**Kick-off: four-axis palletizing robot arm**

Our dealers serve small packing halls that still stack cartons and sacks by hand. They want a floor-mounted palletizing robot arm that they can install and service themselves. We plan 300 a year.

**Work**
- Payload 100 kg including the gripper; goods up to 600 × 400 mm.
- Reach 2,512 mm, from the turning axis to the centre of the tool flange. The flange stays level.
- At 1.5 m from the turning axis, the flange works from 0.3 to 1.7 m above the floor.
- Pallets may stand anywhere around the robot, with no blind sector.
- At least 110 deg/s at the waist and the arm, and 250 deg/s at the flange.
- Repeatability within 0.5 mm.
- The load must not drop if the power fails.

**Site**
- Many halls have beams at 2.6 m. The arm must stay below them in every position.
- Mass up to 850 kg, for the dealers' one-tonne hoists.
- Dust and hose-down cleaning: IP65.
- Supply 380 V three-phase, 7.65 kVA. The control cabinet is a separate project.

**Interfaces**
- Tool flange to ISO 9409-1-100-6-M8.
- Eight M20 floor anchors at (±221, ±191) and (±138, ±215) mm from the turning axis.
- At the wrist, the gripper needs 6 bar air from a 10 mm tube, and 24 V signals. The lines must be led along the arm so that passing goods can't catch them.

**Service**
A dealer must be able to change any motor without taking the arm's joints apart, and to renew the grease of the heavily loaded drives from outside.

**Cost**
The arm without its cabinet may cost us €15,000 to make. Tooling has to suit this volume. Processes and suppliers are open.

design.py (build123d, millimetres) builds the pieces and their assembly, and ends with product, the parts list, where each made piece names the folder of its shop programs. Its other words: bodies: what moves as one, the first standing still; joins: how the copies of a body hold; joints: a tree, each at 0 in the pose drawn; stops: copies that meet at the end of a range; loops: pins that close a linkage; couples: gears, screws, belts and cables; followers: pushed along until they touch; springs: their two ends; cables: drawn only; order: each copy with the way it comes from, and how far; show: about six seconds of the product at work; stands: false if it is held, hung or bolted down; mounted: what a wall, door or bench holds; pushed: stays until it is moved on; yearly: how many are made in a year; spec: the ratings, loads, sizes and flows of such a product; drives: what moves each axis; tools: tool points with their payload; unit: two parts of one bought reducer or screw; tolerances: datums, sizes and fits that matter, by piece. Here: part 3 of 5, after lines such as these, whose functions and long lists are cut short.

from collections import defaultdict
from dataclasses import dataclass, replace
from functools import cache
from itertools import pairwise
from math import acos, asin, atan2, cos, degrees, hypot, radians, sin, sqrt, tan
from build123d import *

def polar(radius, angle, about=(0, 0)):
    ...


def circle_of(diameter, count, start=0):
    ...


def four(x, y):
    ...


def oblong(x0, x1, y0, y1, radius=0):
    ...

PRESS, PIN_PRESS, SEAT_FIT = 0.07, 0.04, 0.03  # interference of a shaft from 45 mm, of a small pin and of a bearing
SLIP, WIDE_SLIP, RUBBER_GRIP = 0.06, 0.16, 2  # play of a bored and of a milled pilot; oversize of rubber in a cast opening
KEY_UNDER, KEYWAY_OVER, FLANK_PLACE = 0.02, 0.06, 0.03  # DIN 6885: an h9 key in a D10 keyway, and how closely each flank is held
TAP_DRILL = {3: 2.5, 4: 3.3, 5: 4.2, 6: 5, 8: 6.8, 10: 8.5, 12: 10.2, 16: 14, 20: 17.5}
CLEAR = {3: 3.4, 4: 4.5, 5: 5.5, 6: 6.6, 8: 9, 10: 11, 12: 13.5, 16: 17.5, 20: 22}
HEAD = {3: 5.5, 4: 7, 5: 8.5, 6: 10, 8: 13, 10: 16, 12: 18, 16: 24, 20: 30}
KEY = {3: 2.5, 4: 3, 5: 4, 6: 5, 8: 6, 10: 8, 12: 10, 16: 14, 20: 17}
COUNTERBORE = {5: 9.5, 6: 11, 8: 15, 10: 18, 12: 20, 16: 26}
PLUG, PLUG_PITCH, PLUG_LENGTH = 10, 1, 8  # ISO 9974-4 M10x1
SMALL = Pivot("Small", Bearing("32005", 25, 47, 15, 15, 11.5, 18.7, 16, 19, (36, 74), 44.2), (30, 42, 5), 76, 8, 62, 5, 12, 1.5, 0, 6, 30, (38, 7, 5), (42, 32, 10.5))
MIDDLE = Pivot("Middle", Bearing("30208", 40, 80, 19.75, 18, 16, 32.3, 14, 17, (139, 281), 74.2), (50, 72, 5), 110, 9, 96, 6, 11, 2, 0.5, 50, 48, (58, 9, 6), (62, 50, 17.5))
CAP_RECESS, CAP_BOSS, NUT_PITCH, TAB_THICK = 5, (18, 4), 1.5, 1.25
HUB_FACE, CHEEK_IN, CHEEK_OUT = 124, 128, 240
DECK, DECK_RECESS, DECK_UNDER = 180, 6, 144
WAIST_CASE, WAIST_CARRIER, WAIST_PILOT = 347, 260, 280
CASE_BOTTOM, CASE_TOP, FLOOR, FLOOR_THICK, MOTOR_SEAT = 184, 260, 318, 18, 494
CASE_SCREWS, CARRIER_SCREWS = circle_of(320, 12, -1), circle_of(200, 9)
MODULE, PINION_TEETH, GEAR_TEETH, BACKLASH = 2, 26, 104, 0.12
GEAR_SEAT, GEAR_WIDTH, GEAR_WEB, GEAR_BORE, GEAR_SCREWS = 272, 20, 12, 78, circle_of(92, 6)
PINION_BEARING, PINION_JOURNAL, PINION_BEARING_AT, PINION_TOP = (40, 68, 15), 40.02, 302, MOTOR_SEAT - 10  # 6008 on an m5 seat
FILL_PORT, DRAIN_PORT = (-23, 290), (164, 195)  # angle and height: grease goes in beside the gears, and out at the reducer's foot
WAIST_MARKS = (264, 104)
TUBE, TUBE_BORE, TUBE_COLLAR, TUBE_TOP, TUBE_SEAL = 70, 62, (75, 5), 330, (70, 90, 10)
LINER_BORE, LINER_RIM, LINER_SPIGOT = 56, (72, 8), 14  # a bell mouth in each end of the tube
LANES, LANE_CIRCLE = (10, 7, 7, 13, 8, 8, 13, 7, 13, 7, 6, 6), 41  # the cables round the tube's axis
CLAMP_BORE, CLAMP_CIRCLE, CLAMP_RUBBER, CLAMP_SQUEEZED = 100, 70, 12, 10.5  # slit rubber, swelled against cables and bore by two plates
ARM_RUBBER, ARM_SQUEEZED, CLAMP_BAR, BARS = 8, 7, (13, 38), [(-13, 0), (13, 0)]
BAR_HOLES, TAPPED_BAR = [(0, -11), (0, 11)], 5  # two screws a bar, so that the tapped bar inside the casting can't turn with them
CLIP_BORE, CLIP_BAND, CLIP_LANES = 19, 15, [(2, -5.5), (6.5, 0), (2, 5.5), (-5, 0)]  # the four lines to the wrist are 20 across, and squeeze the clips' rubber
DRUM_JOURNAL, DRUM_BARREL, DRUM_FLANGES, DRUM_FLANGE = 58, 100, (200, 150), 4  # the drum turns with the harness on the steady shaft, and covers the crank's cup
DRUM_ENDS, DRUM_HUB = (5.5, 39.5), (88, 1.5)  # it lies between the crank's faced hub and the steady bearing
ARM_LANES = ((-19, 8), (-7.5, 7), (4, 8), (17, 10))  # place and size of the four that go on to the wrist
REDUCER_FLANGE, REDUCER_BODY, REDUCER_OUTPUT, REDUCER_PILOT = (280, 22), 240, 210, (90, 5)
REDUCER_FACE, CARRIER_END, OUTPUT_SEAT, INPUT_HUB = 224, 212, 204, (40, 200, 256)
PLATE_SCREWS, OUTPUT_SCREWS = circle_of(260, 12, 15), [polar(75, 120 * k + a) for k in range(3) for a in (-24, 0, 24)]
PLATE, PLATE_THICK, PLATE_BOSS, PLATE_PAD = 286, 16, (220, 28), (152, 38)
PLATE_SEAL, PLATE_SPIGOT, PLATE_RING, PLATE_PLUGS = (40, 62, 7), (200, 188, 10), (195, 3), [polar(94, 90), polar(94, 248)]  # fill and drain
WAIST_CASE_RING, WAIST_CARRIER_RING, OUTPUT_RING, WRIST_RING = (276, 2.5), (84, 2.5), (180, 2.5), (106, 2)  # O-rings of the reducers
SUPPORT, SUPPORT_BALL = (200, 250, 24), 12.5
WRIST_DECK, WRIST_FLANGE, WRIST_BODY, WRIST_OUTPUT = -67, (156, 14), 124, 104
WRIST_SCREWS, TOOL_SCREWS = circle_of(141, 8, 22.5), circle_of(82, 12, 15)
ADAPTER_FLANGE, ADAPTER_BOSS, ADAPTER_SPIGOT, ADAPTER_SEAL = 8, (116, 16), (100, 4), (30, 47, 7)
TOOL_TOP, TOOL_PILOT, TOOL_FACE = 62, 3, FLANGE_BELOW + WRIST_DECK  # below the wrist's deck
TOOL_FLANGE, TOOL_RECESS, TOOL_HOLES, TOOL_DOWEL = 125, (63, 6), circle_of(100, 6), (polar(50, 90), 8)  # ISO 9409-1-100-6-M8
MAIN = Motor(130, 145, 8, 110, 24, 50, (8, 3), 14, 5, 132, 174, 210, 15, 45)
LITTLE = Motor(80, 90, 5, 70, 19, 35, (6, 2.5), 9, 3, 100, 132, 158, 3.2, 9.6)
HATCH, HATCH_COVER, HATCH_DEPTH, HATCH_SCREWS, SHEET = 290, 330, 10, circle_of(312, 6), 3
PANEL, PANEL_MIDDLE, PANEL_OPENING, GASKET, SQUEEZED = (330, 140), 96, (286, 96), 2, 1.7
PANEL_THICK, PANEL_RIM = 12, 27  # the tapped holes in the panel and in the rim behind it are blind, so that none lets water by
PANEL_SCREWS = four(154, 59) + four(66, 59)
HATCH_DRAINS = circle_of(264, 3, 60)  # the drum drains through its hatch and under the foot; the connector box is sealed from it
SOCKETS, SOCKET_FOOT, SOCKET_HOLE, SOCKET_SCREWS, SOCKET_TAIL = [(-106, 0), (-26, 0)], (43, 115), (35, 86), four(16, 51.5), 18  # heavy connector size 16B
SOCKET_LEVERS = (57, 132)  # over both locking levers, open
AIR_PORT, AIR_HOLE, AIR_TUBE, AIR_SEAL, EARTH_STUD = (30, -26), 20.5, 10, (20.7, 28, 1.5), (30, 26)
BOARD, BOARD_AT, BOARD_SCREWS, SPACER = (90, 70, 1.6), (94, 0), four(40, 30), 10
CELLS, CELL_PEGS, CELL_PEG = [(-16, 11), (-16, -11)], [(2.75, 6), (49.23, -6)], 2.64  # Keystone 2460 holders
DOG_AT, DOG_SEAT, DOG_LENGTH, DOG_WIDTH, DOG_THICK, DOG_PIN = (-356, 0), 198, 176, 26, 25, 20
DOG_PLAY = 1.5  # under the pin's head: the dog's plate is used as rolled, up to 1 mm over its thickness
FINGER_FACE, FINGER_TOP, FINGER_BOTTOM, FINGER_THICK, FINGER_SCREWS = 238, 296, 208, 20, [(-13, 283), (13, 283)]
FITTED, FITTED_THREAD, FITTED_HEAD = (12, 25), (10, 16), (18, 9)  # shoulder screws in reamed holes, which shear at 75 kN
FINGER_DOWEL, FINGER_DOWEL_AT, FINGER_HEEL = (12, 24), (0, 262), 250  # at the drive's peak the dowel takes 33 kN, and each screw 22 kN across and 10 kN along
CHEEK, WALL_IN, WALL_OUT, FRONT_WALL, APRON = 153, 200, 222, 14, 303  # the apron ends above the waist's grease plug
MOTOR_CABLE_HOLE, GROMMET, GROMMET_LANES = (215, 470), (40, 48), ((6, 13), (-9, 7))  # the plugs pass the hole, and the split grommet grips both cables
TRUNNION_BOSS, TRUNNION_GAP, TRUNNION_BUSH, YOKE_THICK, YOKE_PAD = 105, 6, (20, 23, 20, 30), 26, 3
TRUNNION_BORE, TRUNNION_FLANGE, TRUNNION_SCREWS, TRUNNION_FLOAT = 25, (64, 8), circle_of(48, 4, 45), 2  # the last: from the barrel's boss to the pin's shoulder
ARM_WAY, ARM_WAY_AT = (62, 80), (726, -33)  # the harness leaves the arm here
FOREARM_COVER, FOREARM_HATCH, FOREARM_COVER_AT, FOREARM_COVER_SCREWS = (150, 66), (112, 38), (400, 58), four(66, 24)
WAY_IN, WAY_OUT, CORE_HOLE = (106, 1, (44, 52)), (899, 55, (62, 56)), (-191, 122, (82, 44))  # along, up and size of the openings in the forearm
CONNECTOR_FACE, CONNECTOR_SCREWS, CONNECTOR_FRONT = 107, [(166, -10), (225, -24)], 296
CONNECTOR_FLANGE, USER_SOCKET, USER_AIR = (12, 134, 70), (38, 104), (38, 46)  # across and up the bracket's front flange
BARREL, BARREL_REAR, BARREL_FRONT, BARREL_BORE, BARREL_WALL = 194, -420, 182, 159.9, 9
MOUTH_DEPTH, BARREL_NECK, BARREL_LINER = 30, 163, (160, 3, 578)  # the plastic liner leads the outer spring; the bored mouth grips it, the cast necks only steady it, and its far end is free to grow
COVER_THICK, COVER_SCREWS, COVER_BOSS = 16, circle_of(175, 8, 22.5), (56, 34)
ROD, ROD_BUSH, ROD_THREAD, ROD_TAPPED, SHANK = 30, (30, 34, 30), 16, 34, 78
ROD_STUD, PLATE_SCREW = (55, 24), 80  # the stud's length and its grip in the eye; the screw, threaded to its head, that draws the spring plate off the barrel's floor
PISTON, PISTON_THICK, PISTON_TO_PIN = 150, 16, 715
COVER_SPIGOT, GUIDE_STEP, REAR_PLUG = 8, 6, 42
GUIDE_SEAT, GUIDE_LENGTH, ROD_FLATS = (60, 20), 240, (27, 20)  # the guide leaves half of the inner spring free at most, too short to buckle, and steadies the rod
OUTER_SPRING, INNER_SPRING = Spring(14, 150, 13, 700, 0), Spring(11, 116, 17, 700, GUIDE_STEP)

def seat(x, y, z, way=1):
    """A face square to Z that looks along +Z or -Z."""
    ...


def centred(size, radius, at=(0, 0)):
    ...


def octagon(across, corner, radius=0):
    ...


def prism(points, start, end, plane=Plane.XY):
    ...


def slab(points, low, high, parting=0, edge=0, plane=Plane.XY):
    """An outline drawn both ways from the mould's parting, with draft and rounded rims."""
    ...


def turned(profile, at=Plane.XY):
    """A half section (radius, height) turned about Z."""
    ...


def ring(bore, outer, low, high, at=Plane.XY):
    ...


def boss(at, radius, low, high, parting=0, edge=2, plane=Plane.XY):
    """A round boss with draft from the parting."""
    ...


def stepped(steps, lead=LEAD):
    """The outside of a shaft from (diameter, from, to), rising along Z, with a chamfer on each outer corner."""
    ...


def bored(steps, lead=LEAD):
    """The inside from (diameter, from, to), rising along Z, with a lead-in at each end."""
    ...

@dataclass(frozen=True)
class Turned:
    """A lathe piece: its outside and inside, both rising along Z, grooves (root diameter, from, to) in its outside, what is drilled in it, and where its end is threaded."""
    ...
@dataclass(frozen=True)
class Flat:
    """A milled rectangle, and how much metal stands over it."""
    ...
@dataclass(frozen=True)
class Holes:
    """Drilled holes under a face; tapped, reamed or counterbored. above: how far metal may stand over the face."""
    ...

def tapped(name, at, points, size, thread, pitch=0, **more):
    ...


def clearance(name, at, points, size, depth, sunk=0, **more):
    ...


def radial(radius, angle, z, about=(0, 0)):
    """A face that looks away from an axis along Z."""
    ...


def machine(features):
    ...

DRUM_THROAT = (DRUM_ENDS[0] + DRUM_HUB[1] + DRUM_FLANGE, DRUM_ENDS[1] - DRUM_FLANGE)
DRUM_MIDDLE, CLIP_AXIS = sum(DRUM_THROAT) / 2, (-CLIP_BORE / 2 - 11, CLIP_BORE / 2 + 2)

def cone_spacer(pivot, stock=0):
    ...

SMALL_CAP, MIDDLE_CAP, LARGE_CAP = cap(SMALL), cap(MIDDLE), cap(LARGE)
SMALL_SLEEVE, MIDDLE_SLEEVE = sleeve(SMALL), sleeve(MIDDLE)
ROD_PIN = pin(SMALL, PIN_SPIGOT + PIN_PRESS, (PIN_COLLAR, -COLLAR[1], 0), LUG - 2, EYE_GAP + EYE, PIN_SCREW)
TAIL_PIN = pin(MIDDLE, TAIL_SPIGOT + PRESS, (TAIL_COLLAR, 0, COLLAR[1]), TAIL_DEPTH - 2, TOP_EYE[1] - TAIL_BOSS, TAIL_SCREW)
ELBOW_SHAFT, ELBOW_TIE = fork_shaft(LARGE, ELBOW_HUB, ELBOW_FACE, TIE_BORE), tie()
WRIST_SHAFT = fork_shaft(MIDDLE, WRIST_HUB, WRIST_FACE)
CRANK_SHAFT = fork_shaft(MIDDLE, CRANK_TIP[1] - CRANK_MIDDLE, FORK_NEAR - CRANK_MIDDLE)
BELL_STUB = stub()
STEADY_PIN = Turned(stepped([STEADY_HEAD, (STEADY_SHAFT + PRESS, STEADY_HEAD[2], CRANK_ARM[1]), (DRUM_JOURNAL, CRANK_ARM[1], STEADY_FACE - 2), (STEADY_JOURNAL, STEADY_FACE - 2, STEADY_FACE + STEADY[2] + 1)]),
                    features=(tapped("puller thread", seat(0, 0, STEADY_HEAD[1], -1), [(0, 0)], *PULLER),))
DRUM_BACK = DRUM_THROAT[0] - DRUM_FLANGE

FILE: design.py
CABLE_DRUM = Turned(stepped([(DRUM_HUB[0], DRUM_ENDS[0], DRUM_BACK), (DRUM_FLANGES[0], DRUM_BACK, DRUM_THROAT[0]), (DRUM_FLANGES[1], DRUM_THROAT[0], DRUM_ENDS[1])], 1),
                    bored([(DRUM_JOURNAL + 0.4, *DRUM_ENDS)], 1.5), ((DRUM_BARREL, *DRUM_THROAT),))


@cache
def make_small_cap():
    return SMALL_CAP.solid()


@cache
def make_middle_cap():
    return MIDDLE_CAP.solid()


def make_elbow_cap():
    return LARGE_CAP.solid()


@cache
def make_small_sleeve():
    return SMALL_SLEEVE.solid()


@cache
def make_middle_sleeve():
    return MIDDLE_SLEEVE.solid()


@cache
def make_small_cone_spacer():
    return cone_spacer(SMALL).solid()


@cache
def make_middle_cone_spacer():
    return cone_spacer(MIDDLE).solid()


@cache
def make_rod_pin():
    return ROD_PIN.solid()


def make_tail_pin():
    return TAIL_PIN.solid()


def make_elbow_shaft():
    return ELBOW_SHAFT.solid()


def make_elbow_tie():
    return ELBOW_TIE.solid()


def make_wrist_shaft():
    return WRIST_SHAFT.solid()


def make_crank_shaft():
    return CRANK_SHAFT.solid()


def make_steady_shaft():
    return STEADY_PIN.solid()


def make_cable_drum():
    return CABLE_DRUM.solid()


def make_bell_crank_stub():
    return BELL_STUB.solid()


# ================================================================ waist gearing
def teeth(count, low, high):
    """A spur gear with a tooth on +X."""
    pitch, angle = MODULE * count / 2, radians(20)
    base, tip, root = pitch * cos(angle), pitch + MODULE, pitch - 1.25 * MODULE
    involute = lambda r: tan(acos(base / r)) - acos(base / r)
    half = lambda r: 90 / count + degrees(involute(pitch) - involute(r) - BACKLASH / 2 / pitch)
    foot = max(root + 0.3 * MODULE, base + 0.01)
    flank = [(r, half(r)) for r in (foot, pitch, tip)]
    floor = (root, half(foot) + degrees(0.25 * MODULE / root))
    edges = []
    for k in range(count):
        at = lambda r, a, side: polar(r, 360 * k / count + side * a)
        edges += [Edge.make_line(at(*floor, -1), at(*flank[0], -1)), Edge.make_three_point_arc(*[at(*p, -1) for p in flank]),
                  Edge.make_three_point_arc(at(*flank[2], -1), at(tip, 0, 1), at(*flank[2], 1)), Edge.make_three_point_arc(*[at(*p, 1) for p in flank[::-1]]),
                  Edge.make_line(at(*flank[0], 1), at(*floor, 1)), Edge.make_line(at(*floor, 1), at(root, 360 / count - floor[1], 1))]
    return Solid.extrude(Face(Wire(edges)).moved(Pos(0, 0, low)), (0, 0, high - low))


GEAR_TIP, PINION_TIP = MODULE * (GEAR_TEETH + 2), MODULE * (PINION_TEETH + 2)
PINION_LOW, PINION_HIGH, CLIP = GEAR_SEAT - 2, GEAR_SEAT + GEAR_WIDTH + 2, (37.5, 1.75, 2)
CLIP_AT = PINION_BEARING_AT + PINION_BEARING[2]
PINION_SOCKET, PINION_NECK, PINION_SET_SCREW = MOTOR_SEAT - MAIN.shaft_length - 6, 39, PINION_TOP - 16
CENTRE_GEAR = Turned(stepped([(GEAR_TIP, 0, GEAR_WIDTH)], 0.5), bored([(GEAR_BORE, 0, GEAR_WEB), (180, GEAR_WEB, GEAR_WIDTH)]),
                     features=(clearance("screws", seat(0, 0, GEAR_WEB), GEAR_SCREWS, 6, GEAR_WEB),))
PINION_SHAFT = Turned(stepped([(PINION_TIP, PINION_LOW, PINION_HIGH), (46, PINION_HIGH, PINION_BEARING_AT), (PINION_JOURNAL, PINION_BEARING_AT, CLIP_AT + 7), (PINION_NECK, CLIP_AT + 7, PINION_TOP)], 0.5),
                      bored([(0, PINION_LOW, PINION_SOCKET), (MAIN.shaft + 0.02, PINION_SOCKET, PINION_TOP)]), ((CLIP[0], CLIP_AT, CLIP_AT + CLIP[2]),),
                      (tapped("set screw", Plane((-PINION_NECK / 2, 0, PINION_SET_SCREW), (0, 1, 0), (-1, 0, 0)), [(0, 0)], 6, 10),))
KEYWAY = (MAIN.key[0] + KEYWAY_OVER, MAIN.shaft / 2 + MAIN.key[1] + 0.3, PINION_SOCKET + 6)
CABLE_TUBE = Turned(stepped([(TUBE + PRESS, DECK_UNDER, DECK - DECK_RECESS - TUBE_COLLAR[1]), (TUBE_COLLAR[0], DECK - DECK_RECESS - TUBE_COLLAR[1], DECK - DECK_RECESS - 0.2), (TUBE, DECK - DECK_RECESS - 0.2, TUBE_TOP)], 1.5),
                    bored([(TUBE_BORE, DECK_UNDER, TUBE_TOP)], 1.5))
LINER = Turned(stepped([(TUBE_BORE + 0.1, -LINER_SPIGOT, 0), (LINER_RIM[0], 0, LINER_RIM[1])]),
               [(LINER_BORE / 2 + 1, -LINER_SPIGOT), (LINER_BORE / 2, 1 - LINER_SPIGOT), (LINER_BORE / 2, 0), (LINER_BORE / 2 + 2, LINER_RIM[1] - 3), (LINER_BORE / 2 + 5, LINER_RIM[1])])

def make_centre_gear():
    with BuildPart() as gear:
        add(CENTRE_GEAR.solid())
        add(ring(0, GEAR_TIP + 2, -1, GEAR_WIDTH + 1) - teeth(GEAR_TEETH, -2, GEAR_WIDTH + 2), mode=Mode.SUBTRACT)
    return gear.part


def make_waist_pinion():
    with BuildPart() as pinion:
        add(PINION_SHAFT.solid())
        add(ring(0, PINION_TIP + 2, PINION_LOW - 1, PINION_HIGH + 1) - teeth(PINION_TEETH, PINION_LOW - 2, PINION_HIGH + 2), mode=Mode.SUBTRACT)
        add(prism(oblong(0, KEYWAY[1], -KEYWAY[0] / 2, KEYWAY[0] / 2), KEYWAY[2], PINION_TOP + 1), mode=Mode.SUBTRACT)
    return pinion.part


def make_cable_tube():
    return CABLE_TUBE.solid()


@cache
def make_tube_liner():
    return LINER.solid()


# ================================================================ motor plates and flange
PLATE_LUG = (oblong(85, 101, -43, 43, 7), 3, [(93, -33), (93, 33)])
PLATE_TOP, PLATE_HOLLOW = seat(0, 0, PLATE_THICK), 12
PLATE_GROOVE = (PLATE_RING[0], -7.15, -3)
PLATE_HOLES = (clearance("screws", PLATE_TOP, PLATE_SCREWS, 10, PLATE_THICK, 10.5),
               tapped("jacking holes", PLATE_TOP, circle_of(260, 2, 150), 10, PLATE_THICK + 3),
               tapped("motor screws", seat(0, 0, PLATE_PAD[1]), MAIN.holes, MAIN.screw, 18),
               tapped("accessory holes", seat(0, 0, PLATE_BOSS[1] + PLATE_LUG[1]), PLATE_LUG[2], 6, 10),
               tapped("grease ports", seat(0, 0, PLATE_BOSS[1]), PLATE_PLUGS, PLUG, 17, PLUG_PITCH, counterbore=(18, 2)))
PLATE_BORES = [(50, PLATE_HOLLOW, PLATE_PAD[1] - 14), (PLATE_SEAL[1], PLATE_PAD[1] - 14, PLATE_PAD[1] - 6), (MAIN.pilot + SLIP, PLATE_PAD[1] - 6, PLATE_PAD[1])]
MOTOR_PLATE = Turned(stepped([(PLATE_SPIGOT[0] - SLIP, -PLATE_SPIGOT[2], 0), (PLATE, 0, PLATE_THICK), (PLATE_BOSS[0] + 4, PLATE_THICK, PLATE_THICK + 3)]),
                     bored([(PLATE_SPIGOT[1], -PLATE_SPIGOT[2], PLATE_HOLLOW), *PLATE_BORES]), (PLATE_GROOVE,), PLATE_HOLES)


def plate_crown(stock=0):
    """The cast boss, motor pad and lug on a motor plate."""
    with BuildPart() as crown:
        add(boss((0, 0), PLATE_BOSS[0] / 2, PLATE_THICK, PLATE_BOSS[1], edge=3))
        add(slab(octagon(PLATE_PAD[0], 16, 8), PLATE_BOSS[1] - 1, PLATE_PAD[1] + stock))
        add(slab(PLATE_LUG[0], PLATE_BOSS[1] - 1, PLATE_BOSS[1] + PLATE_LUG[1], edge=1))
    return crown.part


@cache
def make_motor_plate():
    with BuildPart() as plate:
        add(turned([(0, -PLATE_SPIGOT[2]), *MOTOR_PLATE.outside, (0, MOTOR_PLATE.outside[-1][1])]))
        add(plate_crown())
        add(turned([(0, -PLATE_SPIGOT[2]), *MOTOR_PLATE.inside, (0, PLATE_PAD[1])]), mode=Mode.SUBTRACT)
        add(ring(PLATE_GROOVE[0], PLATE, *PLATE_GROOVE[1:]), mode=Mode.SUBTRACT)
        machine(PLATE_HOLES)
    return plate.part


# Z points down from the wrist's deck
MOTOR_FACE = -ADAPTER_BOSS[1]
WRIST_ADAPTER = Turned(stepped([(ADAPTER_BOSS[0], MOTOR_FACE, 0), (WRIST_FLANGE[0], 0, ADAPTER_FLANGE), (ADAPTER_SPIGOT[0] - SLIP, ADAPTER_FLANGE, ADAPTER_FLANGE + ADAPTER_SPIGOT[1])]),
                       bored([(LITTLE.pilot + SLIP, MOTOR_FACE, MOTOR_FACE + 4), (ADAPTER_SEAL[1], MOTOR_FACE + 4, MOTOR_FACE + 12), (36, MOTOR_FACE + 12, ADAPTER_FLANGE + ADAPTER_SPIGOT[1])]),
                       features=(tapped("motor screws", seat(0, 0, MOTOR_FACE, -1), LITTLE.holes, LITTLE.screw, 13), clearance("reducer screws", seat(0, 0, 0, -1), WRIST_SCREWS, 6, ADAPTER_FLANGE)))
TOOL_SEAT = TOOL_FACE - 9
FLANGE_MARK = 55
TOOL_PLATE = Turned(stepped([(TOOL_FLANGE, TOOL_TOP, TOOL_FACE)]),
                    bored([(WRIST_OUTPUT + SLIP, TOOL_TOP, TOOL_TOP + TOOL_PILOT), (20, TOOL_TOP + TOOL_PILOT, TOOL_FACE - TOOL_RECESS[1]), (TOOL_RECESS[0], TOOL_FACE - TOOL_RECESS[1], TOOL_FACE)], 0.5),
                    features=(Holes("screws", seat(0, 0, TOOL_FACE), TOOL_SCREWS, CLEAR[8], 22, counterbore=(14, TOOL_FACE - TOOL_SEAT)), tapped("tool screws", seat(0, 0, TOOL_FACE), TOOL_HOLES, 8, 13),
                              Holes("tool dowel", seat(0, 0, TOOL_FACE), [TOOL_DOWEL[0]], TOOL_DOWEL[1], 10, reamed=True),
                              Holes("zero mark", radial(TOOL_FLANGE / 2, FLANGE_MARK, TOOL_TOP + 8), [(0, 0)], 6, 4, point=118)))


def make_wrist_adapter():
    return WRIST_ADAPTER.solid()


def make_tool_flange():
    return TOOL_PLATE.solid()


# ================================================================ balancer's turned pieces, inside
BARREL_COVER = Turned(stepped([(GUIDE_SEAT[0], -COVER_SPIGOT - GUIDE_SEAT[1], -COVER_SPIGOT), (BARREL_BORE - WIDE_SLIP, -COVER_SPIGOT, 0), (BARREL, 0, COVER_THICK), (COVER_BOSS[0], COVER_THICK, COVER_BOSS[1])]),
                      bored([(ROD + 2, -COVER_SPIGOT - GUIDE_SEAT[1], COVER_BOSS[1] - ROD_BUSH[2]), (ROD_BUSH[1], COVER_BOSS[1] - ROD_BUSH[2], COVER_BOSS[1])]),
                      features=(clearance("screws", seat(0, 0, COVER_THICK), COVER_SCREWS, 8, COVER_THICK, 8.5),))
SPRING_PLATE = Turned(stepped([(PISTON, -PISTON_THICK, 0), (OUTER_SPRING.guide, 0, GUIDE_STEP), (INNER_SPRING.guide, GUIDE_STEP, 2 * GUIDE_STEP)], 1.5),
                      bored([(CLEAR[ROD_THREAD], -PISTON_THICK, 0), (ROD + 0.1, 0, 2 * GUIDE_STEP)]))
SPRING_GUIDE = Turned(stepped([(INNER_SPRING.guide, -GUIDE_STEP - GUIDE_LENGTH, -GUIDE_STEP), (OUTER_SPRING.guide, -GUIDE_STEP, 0)], 2),
                      bored([(ROD + 0.3, -GUIDE_STEP - GUIDE_LENGTH, -GUIDE_SEAT[1] - 1), (GUIDE_SEAT[0] + WIDE_SLIP, -GUIDE_SEAT[1] - 1, 0)]))
TRUNNION_SHOULDER = TRUNNION_FLOAT - TRUNNION_GAP - YOKE_THICK - YOKE_PAD
TRUNNION_PIN = Turned(stepped([(TRUNNION_BUSH[0], TRUNNION_SHOULDER - TRUNNION_BUSH[2], TRUNNION_SHOULDER), (TRUNNION_BORE - 0.02, TRUNNION_SHOULDER, 0), (TRUNNION_FLANGE[0], 0, TRUNNION_FLANGE[1])], 0.5),
                      features=(clearance("screws", seat(0, 0, TRUNNION_FLANGE[1]), TRUNNION_SCREWS, 6, TRUNNION_FLANGE[1]),))
ROD_LENGTH = PISTON_TO_PIN - SHANK
SPANNER_FLATS = tuple(Flat("spanner flat", Plane((way * ROD_FLATS[0] / 2, 0, ROD_LENGTH - ROD_FLATS[1] / 2 - 4), (0, 1, 0), (way, 0, 0)), (2 * ROD, ROD_FLATS[1]), (ROD - ROD_FLATS[0]) / 2) for way in (1, -1))
ROD_ENDS = tuple(tapped("rod end", at, [(0, 0)], ROD_THREAD, depth) for at, depth in ((seat(0, 0, 0, -1), PLATE_SCREW - PISTON_THICK + 4), (seat(0, 0, ROD_LENGTH), ROD_TAPPED)))


def make_balancer_cover():
    return BARREL_COVER.solid()


def make_spring_plate():
    return SPRING_PLATE.solid()


def make_spring_guide():
    return SPRING_GUIDE.solid()


def make_barrel_liner():
    outer, wall, length = BARREL_LINER
    return ring(outer - 2 * wall, outer, -length, 0)


@cache
def make_trunnion_pin():
    return TRUNNION_PIN.solid()


def make_balancer_rod():
    with BuildPart() as rod:
        add(ring(0, ROD, 0, ROD_LENGTH))
        machine(ROD_ENDS + SPANNER_FLATS)
    return rod.part


def coil(spring):
    return ring(spring.outer - 2 * spring.wire, spring.outer, 0, spring.fitted)


def make_outer_spring():
    return coil(OUTER_SPRING)


def make_inner_spring():
    return coil(INNER_SPRING)


# ================================================================ waist stop
DOG_PIVOT = Turned(stepped([(DOG_PIN - 4 + PIN_PRESS, -22, 0), (DOG_PIN - 0.06, 0, DOG_THICK + DOG_PLAY), (38, DOG_THICK + DOG_PLAY, DOG_THICK + 8)]))


@dataclass(frozen=True)
class Blank:
    """A piece cut from sheet: its outline, round holes (x, y, diameter), windows, and the holes that are drilled after."""
    thick: float
    outline: list
    holes: tuple = ()
    windows: tuple = ()
    drilled: tuple = ()

    def solid(self):
        with BuildPart() as part:
            add(prism(self.outline, 0, self.thick) if isinstance(self.outline, list) else ring(0, self.outline, 0, self.thick))
            for x, y, d in self.holes:
                add(ring(0, d, -1, self.thick + 1, seat(x, y, 0)), mode=Mode.SUBTRACT)
            for window in self.windows:
                add(prism(window, -1, self.thick + 1), mode=Mode.SUBTRACT)
            machine(self.drilled)
        return part.part


def holes_at(points, d, about=(0, 0)):
    return [(about[0] + x, about[1] + y, d) for x, y in points]


DOG = Blank(DOG_THICK, [(-19, -19, 18), (24, -19, 20), (40, -DOG_WIDTH / 2, 20), (DOG_LENGTH, -DOG_WIDTH / 2, 5), (DOG_LENGTH, DOG_WIDTH / 2, 5), (40, DOG_WIDTH / 2, 20), (24, 19, 20), (-19, 19, 18)],
            drilled=(Holes("pivot", seat(0, 0, DOG_THICK), [(0, 0)], DOG_PIN, DOG_THICK + 1, reamed=True),))
FINGER = Blank(FINGER_THICK, [(-11, FINGER_BOTTOM, 3), (11, FINGER_BOTTOM, 3), (11, FINGER_TOP - 40, 10), (25, FINGER_TOP - 26, 5), (25, FINGER_TOP, 3), (-25, FINGER_TOP, 3), (-25, FINGER_TOP - 26, 5), (-11, FINGER_TOP - 40, 10)],
               drilled=(Holes("screws", seat(0, 0, FINGER_THICK), FINGER_SCREWS, FITTED[0], FINGER_THICK + 1, counterbore=(FITTED_HEAD[0] + 1, FITTED_HEAD[1] + 0.5), reamed=True),
                        Holes("dowel", seat(0, 0, 0, -1), [(FINGER_DOWEL_AT[0], -FINGER_DOWEL_AT[1])], FINGER_DOWEL[0] + 0.03, FINGER_DOWEL[1] / 2 + 2, reamed=True, point=118)))


def make_dog_pin():
    return DOG_PIVOT.solid()


def make_stop_dog():
    return DOG.solid()


def make_stop_finger():
    return FINGER.solid()


# ================================================================ covers, panel and board
BOARD_POSTS = [(BOARD_AT[0] + x, BOARD_AT[1] + y) for x, y in BOARD_SCREWS]
SOCKET_FIXINGS = [(at[0] + x, at[1] + y) for at in SOCKETS for x, y in SOCKET_SCREWS]
PANEL_OUTSIDE, PANEL_INSIDE = seat(0, 0, PANEL_THICK), seat(0, 0, 0, -1)
PANEL_PLATE = Blank(PANEL_THICK, centred(PANEL, 8), ((*AIR_PORT, AIR_HOLE),), tuple(centred(SOCKET_HOLE, 3, at) for at in SOCKETS),
                    (clearance("screws", PANEL_OUTSIDE, PANEL_SCREWS, 6, PANEL_THICK), tapped("sockets", PANEL_OUTSIDE, SOCKET_FIXINGS, 4, 6),
                     Holes("earth", PANEL_INSIDE, [(EARTH_STUD[0], -EARTH_STUD[1])], TAP_DRILL[6], 9.5, 6, 8), tapped("board", PANEL_INSIDE, [(x, -y) for x, y in BOARD_POSTS], 3, 6)))
PANEL_SEAL = Blank(GASKET, centred(PANEL, 8), holes_at(PANEL_SCREWS, 7), (centred(PANEL_OPENING, 10),))
HATCH_PLATE = Blank(SHEET, HATCH_COVER, (*holes_at(HATCH_SCREWS, CLEAR[6]), *holes_at(HATCH_DRAINS, 10)))
FOREARM_PLATE = Blank(SHEET, centred(FOREARM_COVER, 9), holes_at(FOREARM_COVER_SCREWS, CLEAR[5]))
FOREARM_SEAL = Blank(GASKET, centred(FOREARM_COVER, 9), holes_at(FOREARM_COVER_SCREWS, 6), (centred(FOREARM_HATCH, 14),))


def notched(radius):
    """A clamp plate's rim, with a notch for each cable."""
    points = []
    for k, d in enumerate(LANES):
        half = d / 2 + 1
        rim, root = sqrt(radius ** 2 - half ** 2), CLAMP_CIRCLE / 2 - half
        for along, aside, corner in ((rim, -half, 1.5), (root, -half, half - 0.5), (root, half, half - 0.5), (rim, half, 1.5)):
            points.append((*polar(aside, 360 * k / len(LANES) + 90, polar(along, 360 * k / len(LANES))), corner))
    return points


def in_cast_opening(size, radius, holes=(), windows=(), thick=ARM_RUBBER):
    return Blank(thick, centred([v + RUBBER_GRIP for v in size], radius + RUBBER_GRIP / 2), holes, windows)


# The rubber clamps are slit with a knife to each hole, so that a cable goes in with its plug on
HARNESS_CLAMP = Blank(CLAMP_RUBBER, CLAMP_BORE + RUBBER_GRIP, [*((*p, d) for p, d in zip(circle_of(CLAMP_CIRCLE, len(LANES)), LANES)), (0, 0, 8)])
CLAMP_PLATE = Blank(SHEET, notched(CLAMP_BORE / 2 - 2), ((0, 0, CLEAR[8]),))
ARM_CLAMP, FOREARM_CLAMP = (in_cast_opening(size, radius, [*((0, *lane) for lane in ARM_LANES), *[hole for bar in BARS for hole in holes_at(BAR_HOLES, CLEAR[5], bar)]]) for size, radius in ((ARM_WAY, 20), (WAY_IN[2], 14)))
CLAMP_STRIP = Blank(SHEET, centred(CLAMP_BAR, 6), holes_at(BAR_HOLES, CLEAR[5]))
TAPPED_STRIP = Blank(TAPPED_BAR, centred(CLAMP_BAR, 6), drilled=(tapped("clamp screws", seat(0, 0, TAPPED_BAR), BAR_HOLES, 5, TAPPED_BAR + 2),))
FOREARM_GROMMET = in_cast_opening(WAY_OUT[2], 14, windows=tuple(centred((d / 0.6 + 12, d), d / 2 - 0.1, (0, o)) for o, d in ARM_LANES), thick=6)  # each cable fills its slot aslant
CORE_PLUG = in_cast_opening(CORE_HOLE[2], 14)
BATTERY_BOARD = Blank(BOARD[2], centred(BOARD, 0), holes_at(BOARD_SCREWS, 3.2) + [hole for at in CELLS for hole in holes_at(CELL_PEGS, CELL_PEG, at)])

BEND_START = CONNECTOR_FRONT - 2 * SHEET
BRACKET_OUTLINE = [(BEND_START, CONNECTOR_FLANGE[1]), (268, CONNECTOR_FLANGE[1], 8), (247, 80, 6), (230, 79, 4), (211, 90, 3), (202, 86, 3), (199, 29, 10), (146, -2, 12), (156, -26, 12), (196, -20, 40),
                   (230, -43, 12), (249, -10, 30), (270, CONNECTOR_FLANGE[0], 20), (BEND_START, CONNECTOR_FLANGE[0])]
BRACKET_HOLES = (*holes_at(CONNECTOR_SCREWS, CLEAR[6]), *holes_at([(219, 26), (234, 44), (252, 27), (236, 9)], CLEAR[4]))
BRACKET_FRONT = Plane((CONNECTOR_FRONT, 0, CONNECTOR_FACE + SHEET), (0, 0, -1), (1, 0, 0))
ROUND_SOCKET, ROUND_FIXINGS, AIR_SOCKET, AIR_FIXINGS = 29, four(19, 19), 19, [(0, -25), (0, 25)]
FLANGE_HOLES = ((*USER_SOCKET, ROUND_SOCKET), (*USER_AIR, AIR_SOCKET))
FLANGE_TAPS = (tapped("signal socket", BRACKET_FRONT, [p[:2] for p in holes_at(ROUND_FIXINGS, 0, USER_SOCKET)], 3, SHEET + 2), tapped("air socket", BRACKET_FRONT, [p[:2] for p in holes_at(AIR_FIXINGS, 0, USER_AIR)], 3, SHEET + 2))


def make_connector_panel():
    return PANEL_PLATE.solid()


def make_panel_gasket():
    return PANEL_SEAL.solid()


def make_hatch_cover():
    return HATCH_PLATE.solid()


def make_cover_gasket():
    return FOREARM_SEAL.solid()


def make_forearm_cover():
    return FOREARM_PLATE.solid()


@cache
def make_harness_clamp():
    return HARNESS_CLAMP.solid()


@cache
def make_clamp_plate():
    return CLAMP_PLATE.solid()


@cache
def make_clamp_bar():
    return CLAMP_STRIP.solid()


@cache
def make_tapped_bar():
    return TAPPED_STRIP.solid()


def make_arm_cable_clamp():
    return ARM_CLAMP.solid()


def make_forearm_cable_clamp():
    return FOREARM_CLAMP.solid()


def make_forearm_grommet():
    return FOREARM_GROMMET.solid()


def make_core_plug():
    return CORE_PLUG.solid()


def make_battery_board():
    return BATTERY_BOARD.solid()


def make_connector_bracket():
    low, high, width = CONNECTOR_FLANGE
    top = CONNECTOR_FACE + SHEET
    with BuildPart() as bracket:
        add(Blank(SHEET, BRACKET_OUTLINE, BRACKET_HOLES).solid().moved(Pos(0, 0, CONNECTOR_FACE)))
        add(prism([(BEND_START - 1, top), (CONNECTOR_FRONT, top, 2 * SHEET), (CONNECTOR_FRONT, top - width), (CONNECTOR_FRONT - SHEET, top - width), (CONNECTOR_FRONT - SHEET, CONNECTOR_FACE, SHEET), (BEND_START - 1, CONNECTOR_FACE)], -high, -low, Plane.XZ))
        for x, y, d in FLANGE_HOLES:
            add(ring(0, d, -SHEET - 1, 1, BRACKET_FRONT).moved(Pos(0, y, -x)), mode=Mode.SUBTRACT)
        machine(FLANGE_TAPS)
    return bracket.part


# ================================================================ servo motors: Z from the flange's face toward the encoder, connectors toward -Y
def hollowed(body, *rooms):
    with BuildPart() as part:
        add(body)
        for room in rooms:
            add(room, mode=Mode.SUBTRACT)
    return part.part


def round_holes(points, d, low, high):
    return [ring(0, d, low, high, seat(*p, 0)) for p in points]


def lead_planes(motor):
    """Where the power cable and the encoder cable leave their plugs."""
    return [Plane((0, -reach * motor.square, z), (1, 0, 0), (0, -1, 0)) for reach, z in ((0.68, motor.stator - motor.square / 5), (0.58, (motor.brake + motor.length) / 2))]


def plug_block(motor, at, size):
    """A socket with its keyed plug on it."""
    with BuildPart() as block:
        add(prism(octagon(size, 2), -motor.square * 0.29, -size / 3, at))
        add(turned([(0, -size / 2), (size * 0.36, -size / 2), (size * 0.36, 0, 1), (0, 0)], at))
    return block.part


@cache
def motor_stator(motor):
    side = motor.square
    with BuildPart() as stator:
        add(prism(octagon(side, side / 14, 2), 0, motor.flange))
        add(prism(octagon(side - 4, side / 3.7, 3), motor.flange, motor.stator))
        add(turned([(0, -motor.step), *stepped([(motor.pilot, -motor.step, 1)], 0.5), (0, 1)]))
        add(plug_block(motor, lead_planes(motor)[0], side / 4.5))
        for turn in (45, 135, 225, 315):  # cooling ribs
            for offset in (-1, 0, 1):
                add(prism(oblong(side * 0.45, side * 0.497, offset * side / 12 - 1.2, offset * side / 12 + 1.2), motor.flange + side / 5, motor.stator).rotate(Axis.Z, turn) , mode=Mode.SUBTRACT)
        bores = [(motor.shaft + 1.04, -motor.step, motor.flange + 4), (side * 0.55 + 1, motor.flange + 4, motor.stator - 12), (motor.shaft - 3.96, motor.stator - 12, motor.stator)]
        add(turned([(0, -motor.step), *bored(bores, 0.2), (0, motor.stator)]), mode=Mode.SUBTRACT)
        for hole in round_holes(motor.holes, CLEAR[motor.screw], -1, motor.flange + 1):
            add(hole, mode=Mode.SUBTRACT)
    return stator.part


@cache
def motor_rotor(motor):
    steps = [(motor.shaft, -motor.shaft_length, -motor.step - 1), (motor.shaft + 1, -motor.step - 1, motor.flange + 4.2), (motor.square * 0.55, motor.flange + 4.2, motor.stator - 12.2), (motor.shaft - 4, motor.stator - 12.2, motor.brake + 8)]
    width, height = motor.key[0] - KEY_UNDER, motor.key[1]
    with BuildPart() as rotor:
        add(Turned(stepped(steps)).solid())
        add(prism(oblong(-width / 2, width / 2, 3 - motor.shaft_length, -motor.step - 7, width / 2 - 0.1), motor.shaft / 2 - 3, motor.shaft / 2 + height, Plane.YZ))
    return rotor.part


@cache
def motor_brake(motor):
    rim, fluted = motor.square / 2, motor.brake - motor.square / 8
    body = turned([(motor.shaft / 2 - 1.5, motor.stator), (rim - 2, motor.stator), (rim - 2, fluted - 4), (rim, fluted - 3), (rim, motor.brake - 6, 2), (rim - 6, motor.brake - 2), (rim - 10, motor.brake), (motor.shaft / 2 - 1.5, motor.brake)])
    flutes = [p for p in circle_of(2 * rim + 0.6, 72) if min(hypot(p[0] - x, p[1] - y) for x, y in motor.holes) > 2 * motor.screw]
    return hollowed(body, *round_holes(motor.holes, HEAD[motor.screw] + 5, motor.stator - 1, motor.brake + 1), Part(round_holes(flutes, motor.square / 45, fluted - 4, motor.brake)))


@cache
def motor_encoder(motor):
    r = motor.square * 0.35
    with BuildPart() as cover:
        add(turned([(motor.shaft / 2, motor.brake), (r * 1.15, motor.brake), (r * 1.15, motor.brake + 6, 2), (r, motor.brake + 7), (r - 1, motor.length, 3), (0, motor.length), (0, motor.brake + 9), (motor.shaft / 2, motor.brake + 9)]))
        add(plug_block(motor, lead_planes(motor)[1], motor.square / 4.3))
    return cover.part


# ================================================================ cycloidal reducers, inside
def input_gear(motor, steps, mouth, way):
    """A reducer's input: a hub that takes the motor's shaft and key, and the pinion behind it."""
    socket = sorted((mouth + way, mouth - way * (motor.shaft_length - 2)))
    width, height = motor.key[0] + KEYWAY_OVER, motor.key[1]
    return hollowed(Turned(stepped(steps)).solid(), ring(0, motor.shaft, *socket), prism(oblong(0, motor.shaft / 2 + height + 0.3, -width / 2, width / 2), *socket))


def face_groove(size, face):
    """Takes an O-ring in a face that looks along -Z, and squeezes it by a fifth."""
    bore, cord = size
    return ring(bore - 0.4, bore + 2.6 * cord, face - 1, face + 0.8 * cord)


@cache
def make_shoulder_reducer_case():
    flange, race = REDUCER_FACE - REDUCER_FLANGE[1], HUB_FACE + 8
    outside = stepped([(REDUCER_BODY - 4, race, flange - 24), (REDUCER_BODY, flange - 24, flange), (REDUCER_FLANGE[0], flange, REDUCER_FACE)])
    inside = bored([(PLATE_SPIGOT[0], race, 150), (212, 150, 196), (PLATE_SPIGOT[0], 196, REDUCER_FACE)])
    return hollowed(Turned(outside, inside).solid(), *round_holes(PLATE_SCREWS, CLEAR[10], flange - 1, REDUCER_FACE + 1))


@cache
def make_shoulder_reducer_carrier():
    low, race = HUB_FACE - REDUCER_PILOT[1], HUB_FACE + 7
    outside = stepped([(REDUCER_PILOT[0], low, HUB_FACE), (REDUCER_OUTPUT, HUB_FACE, race), (199.94, race, 150.05), (211.9, 150.05, 195.95), (199.94, 195.95, CARRIER_END)])
    inside = bored([(0, low, 149.9), (28.1, 149.9, INPUT_HUB[1] - 1), (INPUT_HUB[0] + 2, INPUT_HUB[1] - 1, CARRIER_END)])
    return hollowed(Turned(outside, inside).solid(), face_groove(OUTPUT_RING, HUB_FACE), *round_holes(OUTPUT_SCREWS, CLEAR[12], low, OUTPUT_SEAT),
                    *round_holes(OUTPUT_SCREWS, COUNTERBORE[12], OUTPUT_SEAT, CARRIER_END + 1))


@cache
def make_shoulder_reducer_input():
    return input_gear(MAIN, [(28, 150, INPUT_HUB[1]), INPUT_HUB], INPUT_HUB[2], 1)


CASE_SEAT, CARRIER_TOP, SLEEVE_FOOT, CASE_GROOVE = 199, 262, 214, (CASE_TOP + 1.2, CASE_TOP + 4.6)
DRAIN_PLUG = radial(WAIST_CASE / 2 - 4, *DRAIN_PORT)


def make_waist_reducer_case():
    outside = stepped([(WAIST_CASE, CASE_BOTTOM, CASE_TOP), (WAIST_PILOT, CASE_TOP, CASE_TOP + 6)])
    inside = bored([(WAIST_CARRIER + 0.06, CASE_BOTTOM, 204), (274, 204, 246), (WAIST_CARRIER + 0.06, 246, CASE_TOP + 6)])
    marks = [prism(oblong(WAIST_CASE / 2 - 2, WAIST_CASE, -1.5, 1.5), CASE_BOTTOM - 1, 205).rotate(Axis.Z, angle) for angle in WAIST_MARKS]
    drain = turned([(0, 5), (8, 5), (8, 0), (PLUG / 2, 0), (PLUG / 2, -12), (4, -12), (4, -42), (0, -42)], DRAIN_PLUG)
    return hollowed(Turned(outside, inside, ((WAIST_CASE - 2, 204, 205.5), (WAIST_CASE_RING[0], *CASE_GROOVE))).solid(), *marks, drain,
                    *round_holes(CASE_SCREWS, CLEAR[12], CASE_SEAT, CASE_TOP + 1), *round_holes(CASE_SCREWS, COUNTERBORE[12], CASE_BOTTOM - 1, CASE_SEAT))


def make_waist_reducer_carrier():
    foot = DECK - DECK_RECESS
    outside = stepped([(WAIST_CARRIER, foot, 204.05), (273.9, 204.05, 245.95), (WAIST_CARRIER, 245.95, CARRIER_TOP)])
    inside = bored([(TUBE + 2, foot, SLEEVE_FOOT - 0.1), (110.1, SLEEVE_FOOT - 0.1, 240.1), (104.06, 240.1, CARRIER_TOP)])
    return hollowed(Turned(outside, inside).solid(), face_groove(WAIST_CARRIER_RING, foot), *round_holes([(x, -y) for x, y in CARRIER_SCREWS], 16, foot - 1, foot + 36))


def make_waist_reducer_input():
    outside = stepped([(110, SLEEVE_FOOT, 240), (104, 240, GEAR_SEAT), (GEAR_BORE - SLIP, GEAR_SEAT, GEAR_SEAT + 5)], 0.5)
    return hollowed(Turned(outside, bored([(TUBE + 2, SLEEVE_FOOT, GEAR_SEAT + 5)], 0.5)).solid(), *round_holes(GEAR_SCREWS, 6, GEAR_SEAT - 16, GEAR_SEAT + 1))


def make_wrist_reducer_case():
    low, flange = ADAPTER_FLANGE, ADAPTER_FLANGE + WRIST_FLANGE[1]
    outside = stepped([(WRIST_FLANGE[0], low, flange), (WRIST_BODY, flange, TOOL_TOP - 2)])
    inside = bored([(ADAPTER_SPIGOT[0], low, 26), (112, 26, 50), (WRIST_OUTPUT + 0.06, 50, TOOL_TOP - 2)], 0.5)
    mark = prism(oblong(WRIST_BODY / 2 - 1, WRIST_BODY, -3, 3), TOOL_TOP - 22, TOOL_TOP).rotate(Axis.Z, FLANGE_MARK)
    return hollowed(Turned(outside, inside).solid(), mark, face_groove(WRIST_RING, low), *round_holes(WRIST_SCREWS, CLEAR[6], low - 1, flange + 1))


def make_wrist_reducer_carrier():
    face = TOOL_TOP + TOOL_PILOT
    outside = stepped([(ADAPTER_SPIGOT[0] - 0.06, 15, 26.05), (111.9, 26.05, 49.95), (WRIST_OUTPUT, 49.95, face)], 0.5)
    return hollowed(Turned(outside, bored([(32, 15, 27), (16.1, 27, 44.1), (0, 44.1, face)])).solid(), *round_holes(TOOL_SCREWS, 8, face - 17, face + 1))


def make_wrist_reducer_input():
    mouth = MOTOR_FACE + LITTLE.step + 1
    return input_gear(LITTLE, [(ADAPTER_SEAL[0], mouth, 26), (16, 26, 44)], mouth, -1)


# ================================================================ bearings and seals
ROLLER_TAPER = 2


@cache
def cup(bearing):
    front = bearing.race + bearing.cup * tan(radians(bearing.angle))
    return turned([(bearing.race + 0.04, 0), (bearing.outer / 2, 0, 0.6), (bearing.outer / 2, bearing.cup), (front + 0.04, bearing.cup)])


@cache
def cone(bearing):
    """The inner ring with its rollers and cage."""
    apex, lean = -bearing.race / tan(radians(bearing.angle)), bearing.angle - ROLLER_TAPER
    low, high = bearing.width - 0.87 * bearing.cone, bearing.width - 0.19 * bearing.cone
    middle, long = ((low + high) / 2 - apex) / cos(radians(lean)), 0.66 * bearing.cone
    ends = [(s * tan(radians(ROLLER_TAPER)), s) for s in (middle - long / 2, middle + long / 2)]
    race = lambda z, angle=lean - ROLLER_TAPER: (z - apex) * tan(radians(angle)) + 0.1
    rib, front = 0.5 * ends[1][0], bearing.width - bearing.cone
    with BuildPart() as inner:
        add(turned([(bearing.bore / 2, front), (race(low) + rib / 3, front), (race(low) + rib / 3, low), (race(low), low), (race(high), high), (race(high) + rib, high), (race(high) + rib, bearing.width), (bearing.bore / 2, bearing.width, 0.6)]))
        with Locations(*[Rot(0, 0, 360 * k / bearing.rollers) * Pos(0, 0, apex) * Rot(0, lean, 0) for k in range(bearing.rollers)]):
            add(turned([(0, ends[0][1]), *ends, (0, ends[1][1])]))
        add(turned([(race(z, lean + a), z) for z, a in ((low - 0.6, 0.3), (low - 0.6, 0.7), (high + 0.6, 0.7), (high + 0.6, 0.3))]))
    return inner.part


def ball_ring(bore, outer, width, inner, ball, filled=False):
    """The inner or outer ring of a deep-groove bearing, with its groove empty or filled by the balls."""
    pitch, gap = (bore + outer) / 2, 0.6 * ball
    inside, outside = (bore, pitch - gap) if inner else (pitch + gap, outer)
    with BuildPart() as race:
        add(turned(oblong(inside / 2, outside / 2, 0, width, 0.8)))
        with Locations((0, 0, width / 2)):
            Torus(pitch / 2, ball * (0.5 if filled else 0.51), mode=Mode.ADD if filled else Mode.SUBTRACT)
    return race.part


def make_support_balls():
    pitch = (SUPPORT[0] + SUPPORT[1]) / 2
    with BuildPart() as balls:
        add(ring(pitch - 4, pitch + 4, SUPPORT[2] / 2 - 2, SUPPORT[2] / 2 + 7.5))
        with Locations(*[(*p, SUPPORT[2] / 2) for p in circle_of(pitch, 33)]):
            Sphere(SUPPORT_BALL / 2)
    return balls.part


@cache
def bearing_seal(size, ball):
    """Is squeezed into the outer ring, and its lip runs on the inner."""
    pitch, gap = (size[0] + size[1]) / 2, 0.6 * ball
    return ring(pitch - gap, pitch + gap + 0.6, 1, 2.5)


@cache
def lip_seal(shaft, outer, width):
    """DIN 3760 type A: the air side on z = 0."""
    r, room = shaft / 2, (outer - shaft) / 2
    case = [(0.93, 0), (1, 0.1), (1, 0.9), (0.93, 1), (0.76, 1), (0.72, 0.95), (0.72, 0.28)]
    lip = [(0.3, 0.28), (0.25, 0.42), (0.38, 0.58), (0.38, 0.88), (0.3, 0.95), (0.23, 0.95), (0, 0.72), (0.2, 0.28), (0.22, 0)]
    return turned([(r + a * room, b * width) for a, b in case] + [(r + a * width, b * width) for a, b in lip])


@cache
def o_ring(bore, cord):
    return Part([Solid.make_torus((bore + cord) / 2, cord / 2)])

@cache
def make_trunnion_bush():
    bore, outer, length, flange = TRUNNION_BUSH
    return turned([(bore / 2 + 0.02, -length), (outer / 2, -length), (outer / 2, 0), (flange / 2, 0), (flange / 2, 1.5), (bore / 2 + 0.02, 1.5)])


# ================================================================ fasteners
def hexagon(across):
    return circle_of(across / cos(radians(30)), 6)


def shank(size, length):
    return [(0, -length), (size / 2 - 0.6, -length), (size / 2, 0.6 - length), (size / 2, 0)]


@cache
def cap_screw(size, length):
    return hollowed(turned([*shank(size, length), (HEAD[size] / 2, 0), (HEAD[size] / 2, 0.9 * size), (HEAD[size] / 2 - 0.1 * size, size), (0, size)]), prism(hexagon(KEY[size]), 0.45 * size, size + 1))


@cache
def button_screw(size, length):
    r, high = {3: 2.85, 5: 4.75, 6: 5.25}[size], 0.55 * size
    return hollowed(turned([*shank(size, length), (r, 0), (r, 0.15 * high), (0.8 * r, 0.7 * high, r / 2), (0.42 * r, high), (0, high)]), prism(hexagon(KEY[size] * 0.78), 0.35 * high, size))


def hex_screw(size, length):
    across, high = 1.5 * size, 0.625 * size
    with BuildPart() as screw:
        add(turned([*shank(size, length), (across / 2, 0), (0.6 * across, 0.2 * high), (0.6 * across, 0.8 * high), (across / 2, high), (0, high)]))
        add(prism(hexagon(across), -length, high), mode=Mode.INTERSECT)
    return screw.part


@cache
def set_screw(size, length):
    return hollowed(turned([*shank(size, length), (0, 0)]), prism(hexagon(size / 2), -0.55 * size, 1))


@cache
def washer(bore, outer, thick):
    return ring(bore, outer, 0, thick)


def shim(pivot):
    return washer(pivot.bearing.abutment or pivot.seal[1] + 1, pivot.bearing.outer - 0.3, pivot.shim)


@cache
def dowel(d, length):
    return Turned(stepped([(d, 0, length)], d / 10)).solid()


@cache
def make_grease_plug():
    profile = [(0, -PLUG_LENGTH), *stepped([(PLUG, -PLUG_LENGTH, -1.5), (PLUG - 1.6, -1.5, 0), (14, 0, 3)], 0.5), (0, 3)]
    return hollowed(turned(profile), prism(hexagon(5), -2, 4))


@cache
def lock_nut(pivot):
    outer, height, slot = pivot.nut
    body = turned([(pivot.bearing.bore / 2, 0), (outer / 2 - 3, 0), (outer / 2, 1.7), (outer / 2, height), (pivot.bearing.bore / 2, height)])
    return hollowed(body, *[prism(oblong(outer / 2 - 2, outer, -slot / 2, slot / 2), -1, height + 1).rotate(Axis.Z, a) for a in range(0, 360, 90)])


@cache
def tab_washer(pivot):
    """DIN 5406: its tongue lies in the pin's keyway, and one tab is bent into a slot of the nut."""
    (outer, body, reach), (nut, _, slot), bore = pivot.tab_washer, pivot.nut, pivot.bearing.bore
    half = slot / 2 - 0.1
    with BuildPart() as plate:
        add(ring(bore + 0.1, body, 0, TAB_THICK))
        add(prism(oblong(reach, bore / 2 + 1, -half, half), 0, TAB_THICK))
        add(prism(oblong(body / 2 - 1, nut / 2 - 0.5, -half, half), 0, TAB_THICK))
        add(prism(oblong(nut / 2 - 0.5 - TAB_THICK, nut / 2 - 0.5, -half, half), 0, TAB_THICK + 4))
        for k in range(1, 13):
            add(prism(oblong(body / 2 - 1, outer / 2 - 0.2, -half, half), 0, TAB_THICK).rotate(Axis.Z, 360 * k / 13))
    return plate.part


@cache
def make_stop_nut():
    size, across, high, crown = 8, 13, 6.8, 9.2
    with BuildPart() as nut:
        add(prism(hexagon(across), 0, high))
        add(turned([(0, high), (0.47 * across, high), (0.4 * across, crown), (0, crown)]))
        add(ring(0, size, -1, crown + 1), mode=Mode.SUBTRACT)
    return nut.part


def make_circlip():
    r = CLIP[0] / 2
    with BuildPart() as clip:
        add(ring(0, 2 * r + 7, 0, CLIP[1], seat(0, 0.9, 0)))
        add(prism(oblong(-7.8, 7.8, -r - 5, -r + 3, 1), 0, CLIP[1]))
        for room in (ring(0, 2 * r, -1, 3), prism(oblong(-2.8, 2.8, -2 * r, 0), -1, 3), *round_holes([(-5.3, -r - 2.4), (5.3, -r - 2.4)], 2.5, -1, 3)):
            add(room, mode=Mode.SUBTRACT)
    return clip.part


@cache
def make_fitted_screw():
    (d, length), (size, threaded), (head, high) = FITTED, FITTED_THREAD, FITTED_HEAD
    body = Turned(stepped([(size, -length - threaded, -length), (d - 0.03, -length, 0), (head, 0, high)], 0.6)).solid()
    return hollowed(body, prism(hexagon(6), high - 5, high + 1))


@cache
def buffer(d, high, stud, length):
    return turned([*shank(stud, length), (d / 2, 0), (d / 2, high, 3), (0, high)])


def make_breather_plug():
    r = (REAR_PLUG + RUBBER_GRIP) / 2
    return turned([(1.5, -12), (r, -12, 2), (r, 0), (r + 3, 0), (r + 3, 2, 1), (1.5, 3)])


# ================================================================ connectors
SOCKET_FLANGE, SOCKET_GASKET, UNION_THREAD, UNION_TAIL = 4, (1.5, 1.2), 22, 30  # the gasket: free and squeezed


def heavy_socket(columns, rows, pin):
    with BuildPart() as socket:
        add(prism(centred(SOCKET_FOOT, 4), 0, SOCKET_FLANGE))
        with BuildPart():  # the levers that lock the hood
            add(prism(centred(SOCKET_LEVERS, 4), 16, 24))
            add(prism(centred((SOCKET_FOOT[0] - 1, SOCKET_LEVERS[1] - 12), 0), 15, 25), mode=Mode.SUBTRACT)
            add(prism(centred((SOCKET_LEVERS[0] + 2, 44), 0), 15, 25), mode=Mode.SUBTRACT)
        add(prism(centred((SOCKET_FOOT[0], 93), 4), SOCKET_FLANGE, 28))
        add(prism(centred((SOCKET_HOLE[0] - 2, SOCKET_HOLE[1] - 2), 3), -SOCKET_TAIL, 0))
        for room in (prism(centred(SOCKET_HOLE, 2), 14, 29), *round_holes(SOCKET_SCREWS, CLEAR[4], -1, 5)):
            add(room, mode=Mode.SUBTRACT)
        with Locations((0, 0, 14)), GridLocations(22 / (rows - 1), 64 / (columns - 1), rows, columns):
            add(ring(0, pin, 0, 9))
    return socket.part


@cache
def make_socket_gasket():
    return Blank(SOCKET_GASKET[0], centred(SOCKET_FOOT, 4), holes_at(SOCKET_SCREWS, CLEAR[4]), (centred(SOCKET_HOLE, 3),)).solid()


def make_signal_socket():
    with BuildPart() as socket:
        add(prism(centred((46, 46), 4), 0, 3))
        add(turned([(0, -12), (ROUND_SOCKET / 2 - 0.5, -12), (ROUND_SOCKET / 2 - 0.5, 1), (17, 1), (17, 8), (22, 8), (22, 17, 2), (2, 18), (2, 30), (0, 30)]))
        for hole in round_holes(ROUND_FIXINGS, CLEAR[3], -1, 4):
            add(hole, mode=Mode.SUBTRACT)
    return socket.part


def make_air_socket():
    with BuildPart() as socket:
        add(prism(centred((30, 60), 4), 0, 3))
        add(slab(centred((30, 40), 4), 3, 22, edge=3))
        add(prism(centred((36, 10), 2), 6, 25))
        add(ring(0, AIR_SOCKET - 1, -12, 0))
        for hole in (ring(0, AIR_TUBE, -13, -2), *round_holes(AIR_FIXINGS, CLEAR[3], -1, 4)):
            add(hole, mode=Mode.SUBTRACT)
    return socket.part


def make_air_union():
    with BuildPart() as union:
        add(Turned(stepped([(17, -UNION_TAIL, -UNION_THREAD), (20, -UNION_THREAD, 1), (17, 1, 18)]), bored([(AIR_TUBE, -UNION_TAIL, -12), (7.5, -12, 2), (AIR_TUBE, 2, 18)])).solid())
        add(hollowed(prism(hexagon(24), 0, 5), ring(0, 12, -1, 6)))
    return union.part


def make_air_union_nut():
    return hollowed(prism(hexagon(24), 0, 5), ring(0, 20, -1, 6))


@cache
def make_grommet():
    outer, flange = (GROMMET[0] + RUBBER_GRIP) / 2, GROMMET[1] / 2
    body = turned([(0, WALL_IN - WALL_OUT), (outer, WALL_IN - WALL_OUT), (outer, 0), (flange, 0), (flange, 3, 1), (0, 3)])
    return hollowed(body, *[ring(0, d, WALL_IN - WALL_OUT - 1, 4, seat(x, 0, 0)) for x, d in GROMMET_LANES])


@cache
def make_cable_clip():
    along = Plane.YZ.shift_origin((0, *CLIP_AXIS))
    with BuildPart() as clip:
        add(prism(oblong(-CLIP_BAND / 2, CLIP_BAND / 2, CLIP_AXIS[0], 8), 0, 2))
        add(ring(0, CLIP_BORE + 3.8, -CLIP_BAND / 2, CLIP_BAND / 2, along))
        for room in (ring(0, CLIP_BORE, -CLIP_BAND, CLIP_BAND, along), ring(0, CLEAR[6], -1, 3)):
            add(room, mode=Mode.SUBTRACT)
    return clip.part


def make_earth_terminal():
    with BuildPart() as terminal:
        add(ring(6.4, 12, 0, 1))
        add(prism(oblong(4, 14, -2.4, 2.4), 0, 1))
        add(ring(3.6, 6.7, 12.5, 26.5, Plane((0, 0, 3.4), (0, 1, 0), (1, 0, 0))))
    return terminal.part


# ================================================================ where each copy stands, and the order of assembly
PLACES, JOINS = defaultdict(list), []
BODIES = defaultdict(list, base=[])
HERE, FLIP = Location(), Rot(180, 0, 0)
UP, DOWN = (0, 0, 1), (0, 0, -1)


def link(origin, angle=0, side=0):
    return Pos(origin[0], -side, origin[1]) * Rot(90, 0, 0) * Rot(0, 0, angle)


def on(frame, face):
    return frame * face.location


def lifted(at, height):
    return at * Pos(0, 0, height)


def point(at, *local):
    return [round(v, 4) for v in (at * Pos(*(local or (0, 0, 0)))).position]


def heading(at, local=UP):
    return [round(v, 6) for v in (at * Pos(*local)).position - at.position]


def put(piece, body, *places, pressed=None):
    """Stands copies of a piece on a body, and gives their names."""
    names = [f"{piece}-{len(PLACES[piece]) + k}" for k in range(1, len(places) + 1)]
    PLACES[piece] += places
    BODIES[body] += names
    JOINS.extend([name, pressed[0], "press"] for name in names if pressed)
    return names


def step(copies, at=None, travel=0, way=UP):
    return {"put": copies} if at is None else {"put": copies, "from": heading(at, way), "travel": travel}


def group(name, steps, at, travel, way=UP):
    return [{"group": name, "steps": steps}, step([f"@{name}"], at, travel, way)]


def screws(size, length, body, at, points=((0, 0),), room=0, kind="Screw"):
    return step(put(f"{kind} M{size}x{length}", body, *[at * Pos(*p) for p in points]), at, length + room + 2)


def bearing_pair(pivot, at, mouth, housing, shaft):
    """housing and shaft: (body, copy); a cone that slides on has no copy to be pressed on."""
    return step(put(f"{pivot.size} bearing cup", housing[0], at, pressed=housing[1]) + put(f"{pivot.size} bearing cone", shaft[0], at, pressed=shaft[1]), mouth, pivot.cups_end + 20)
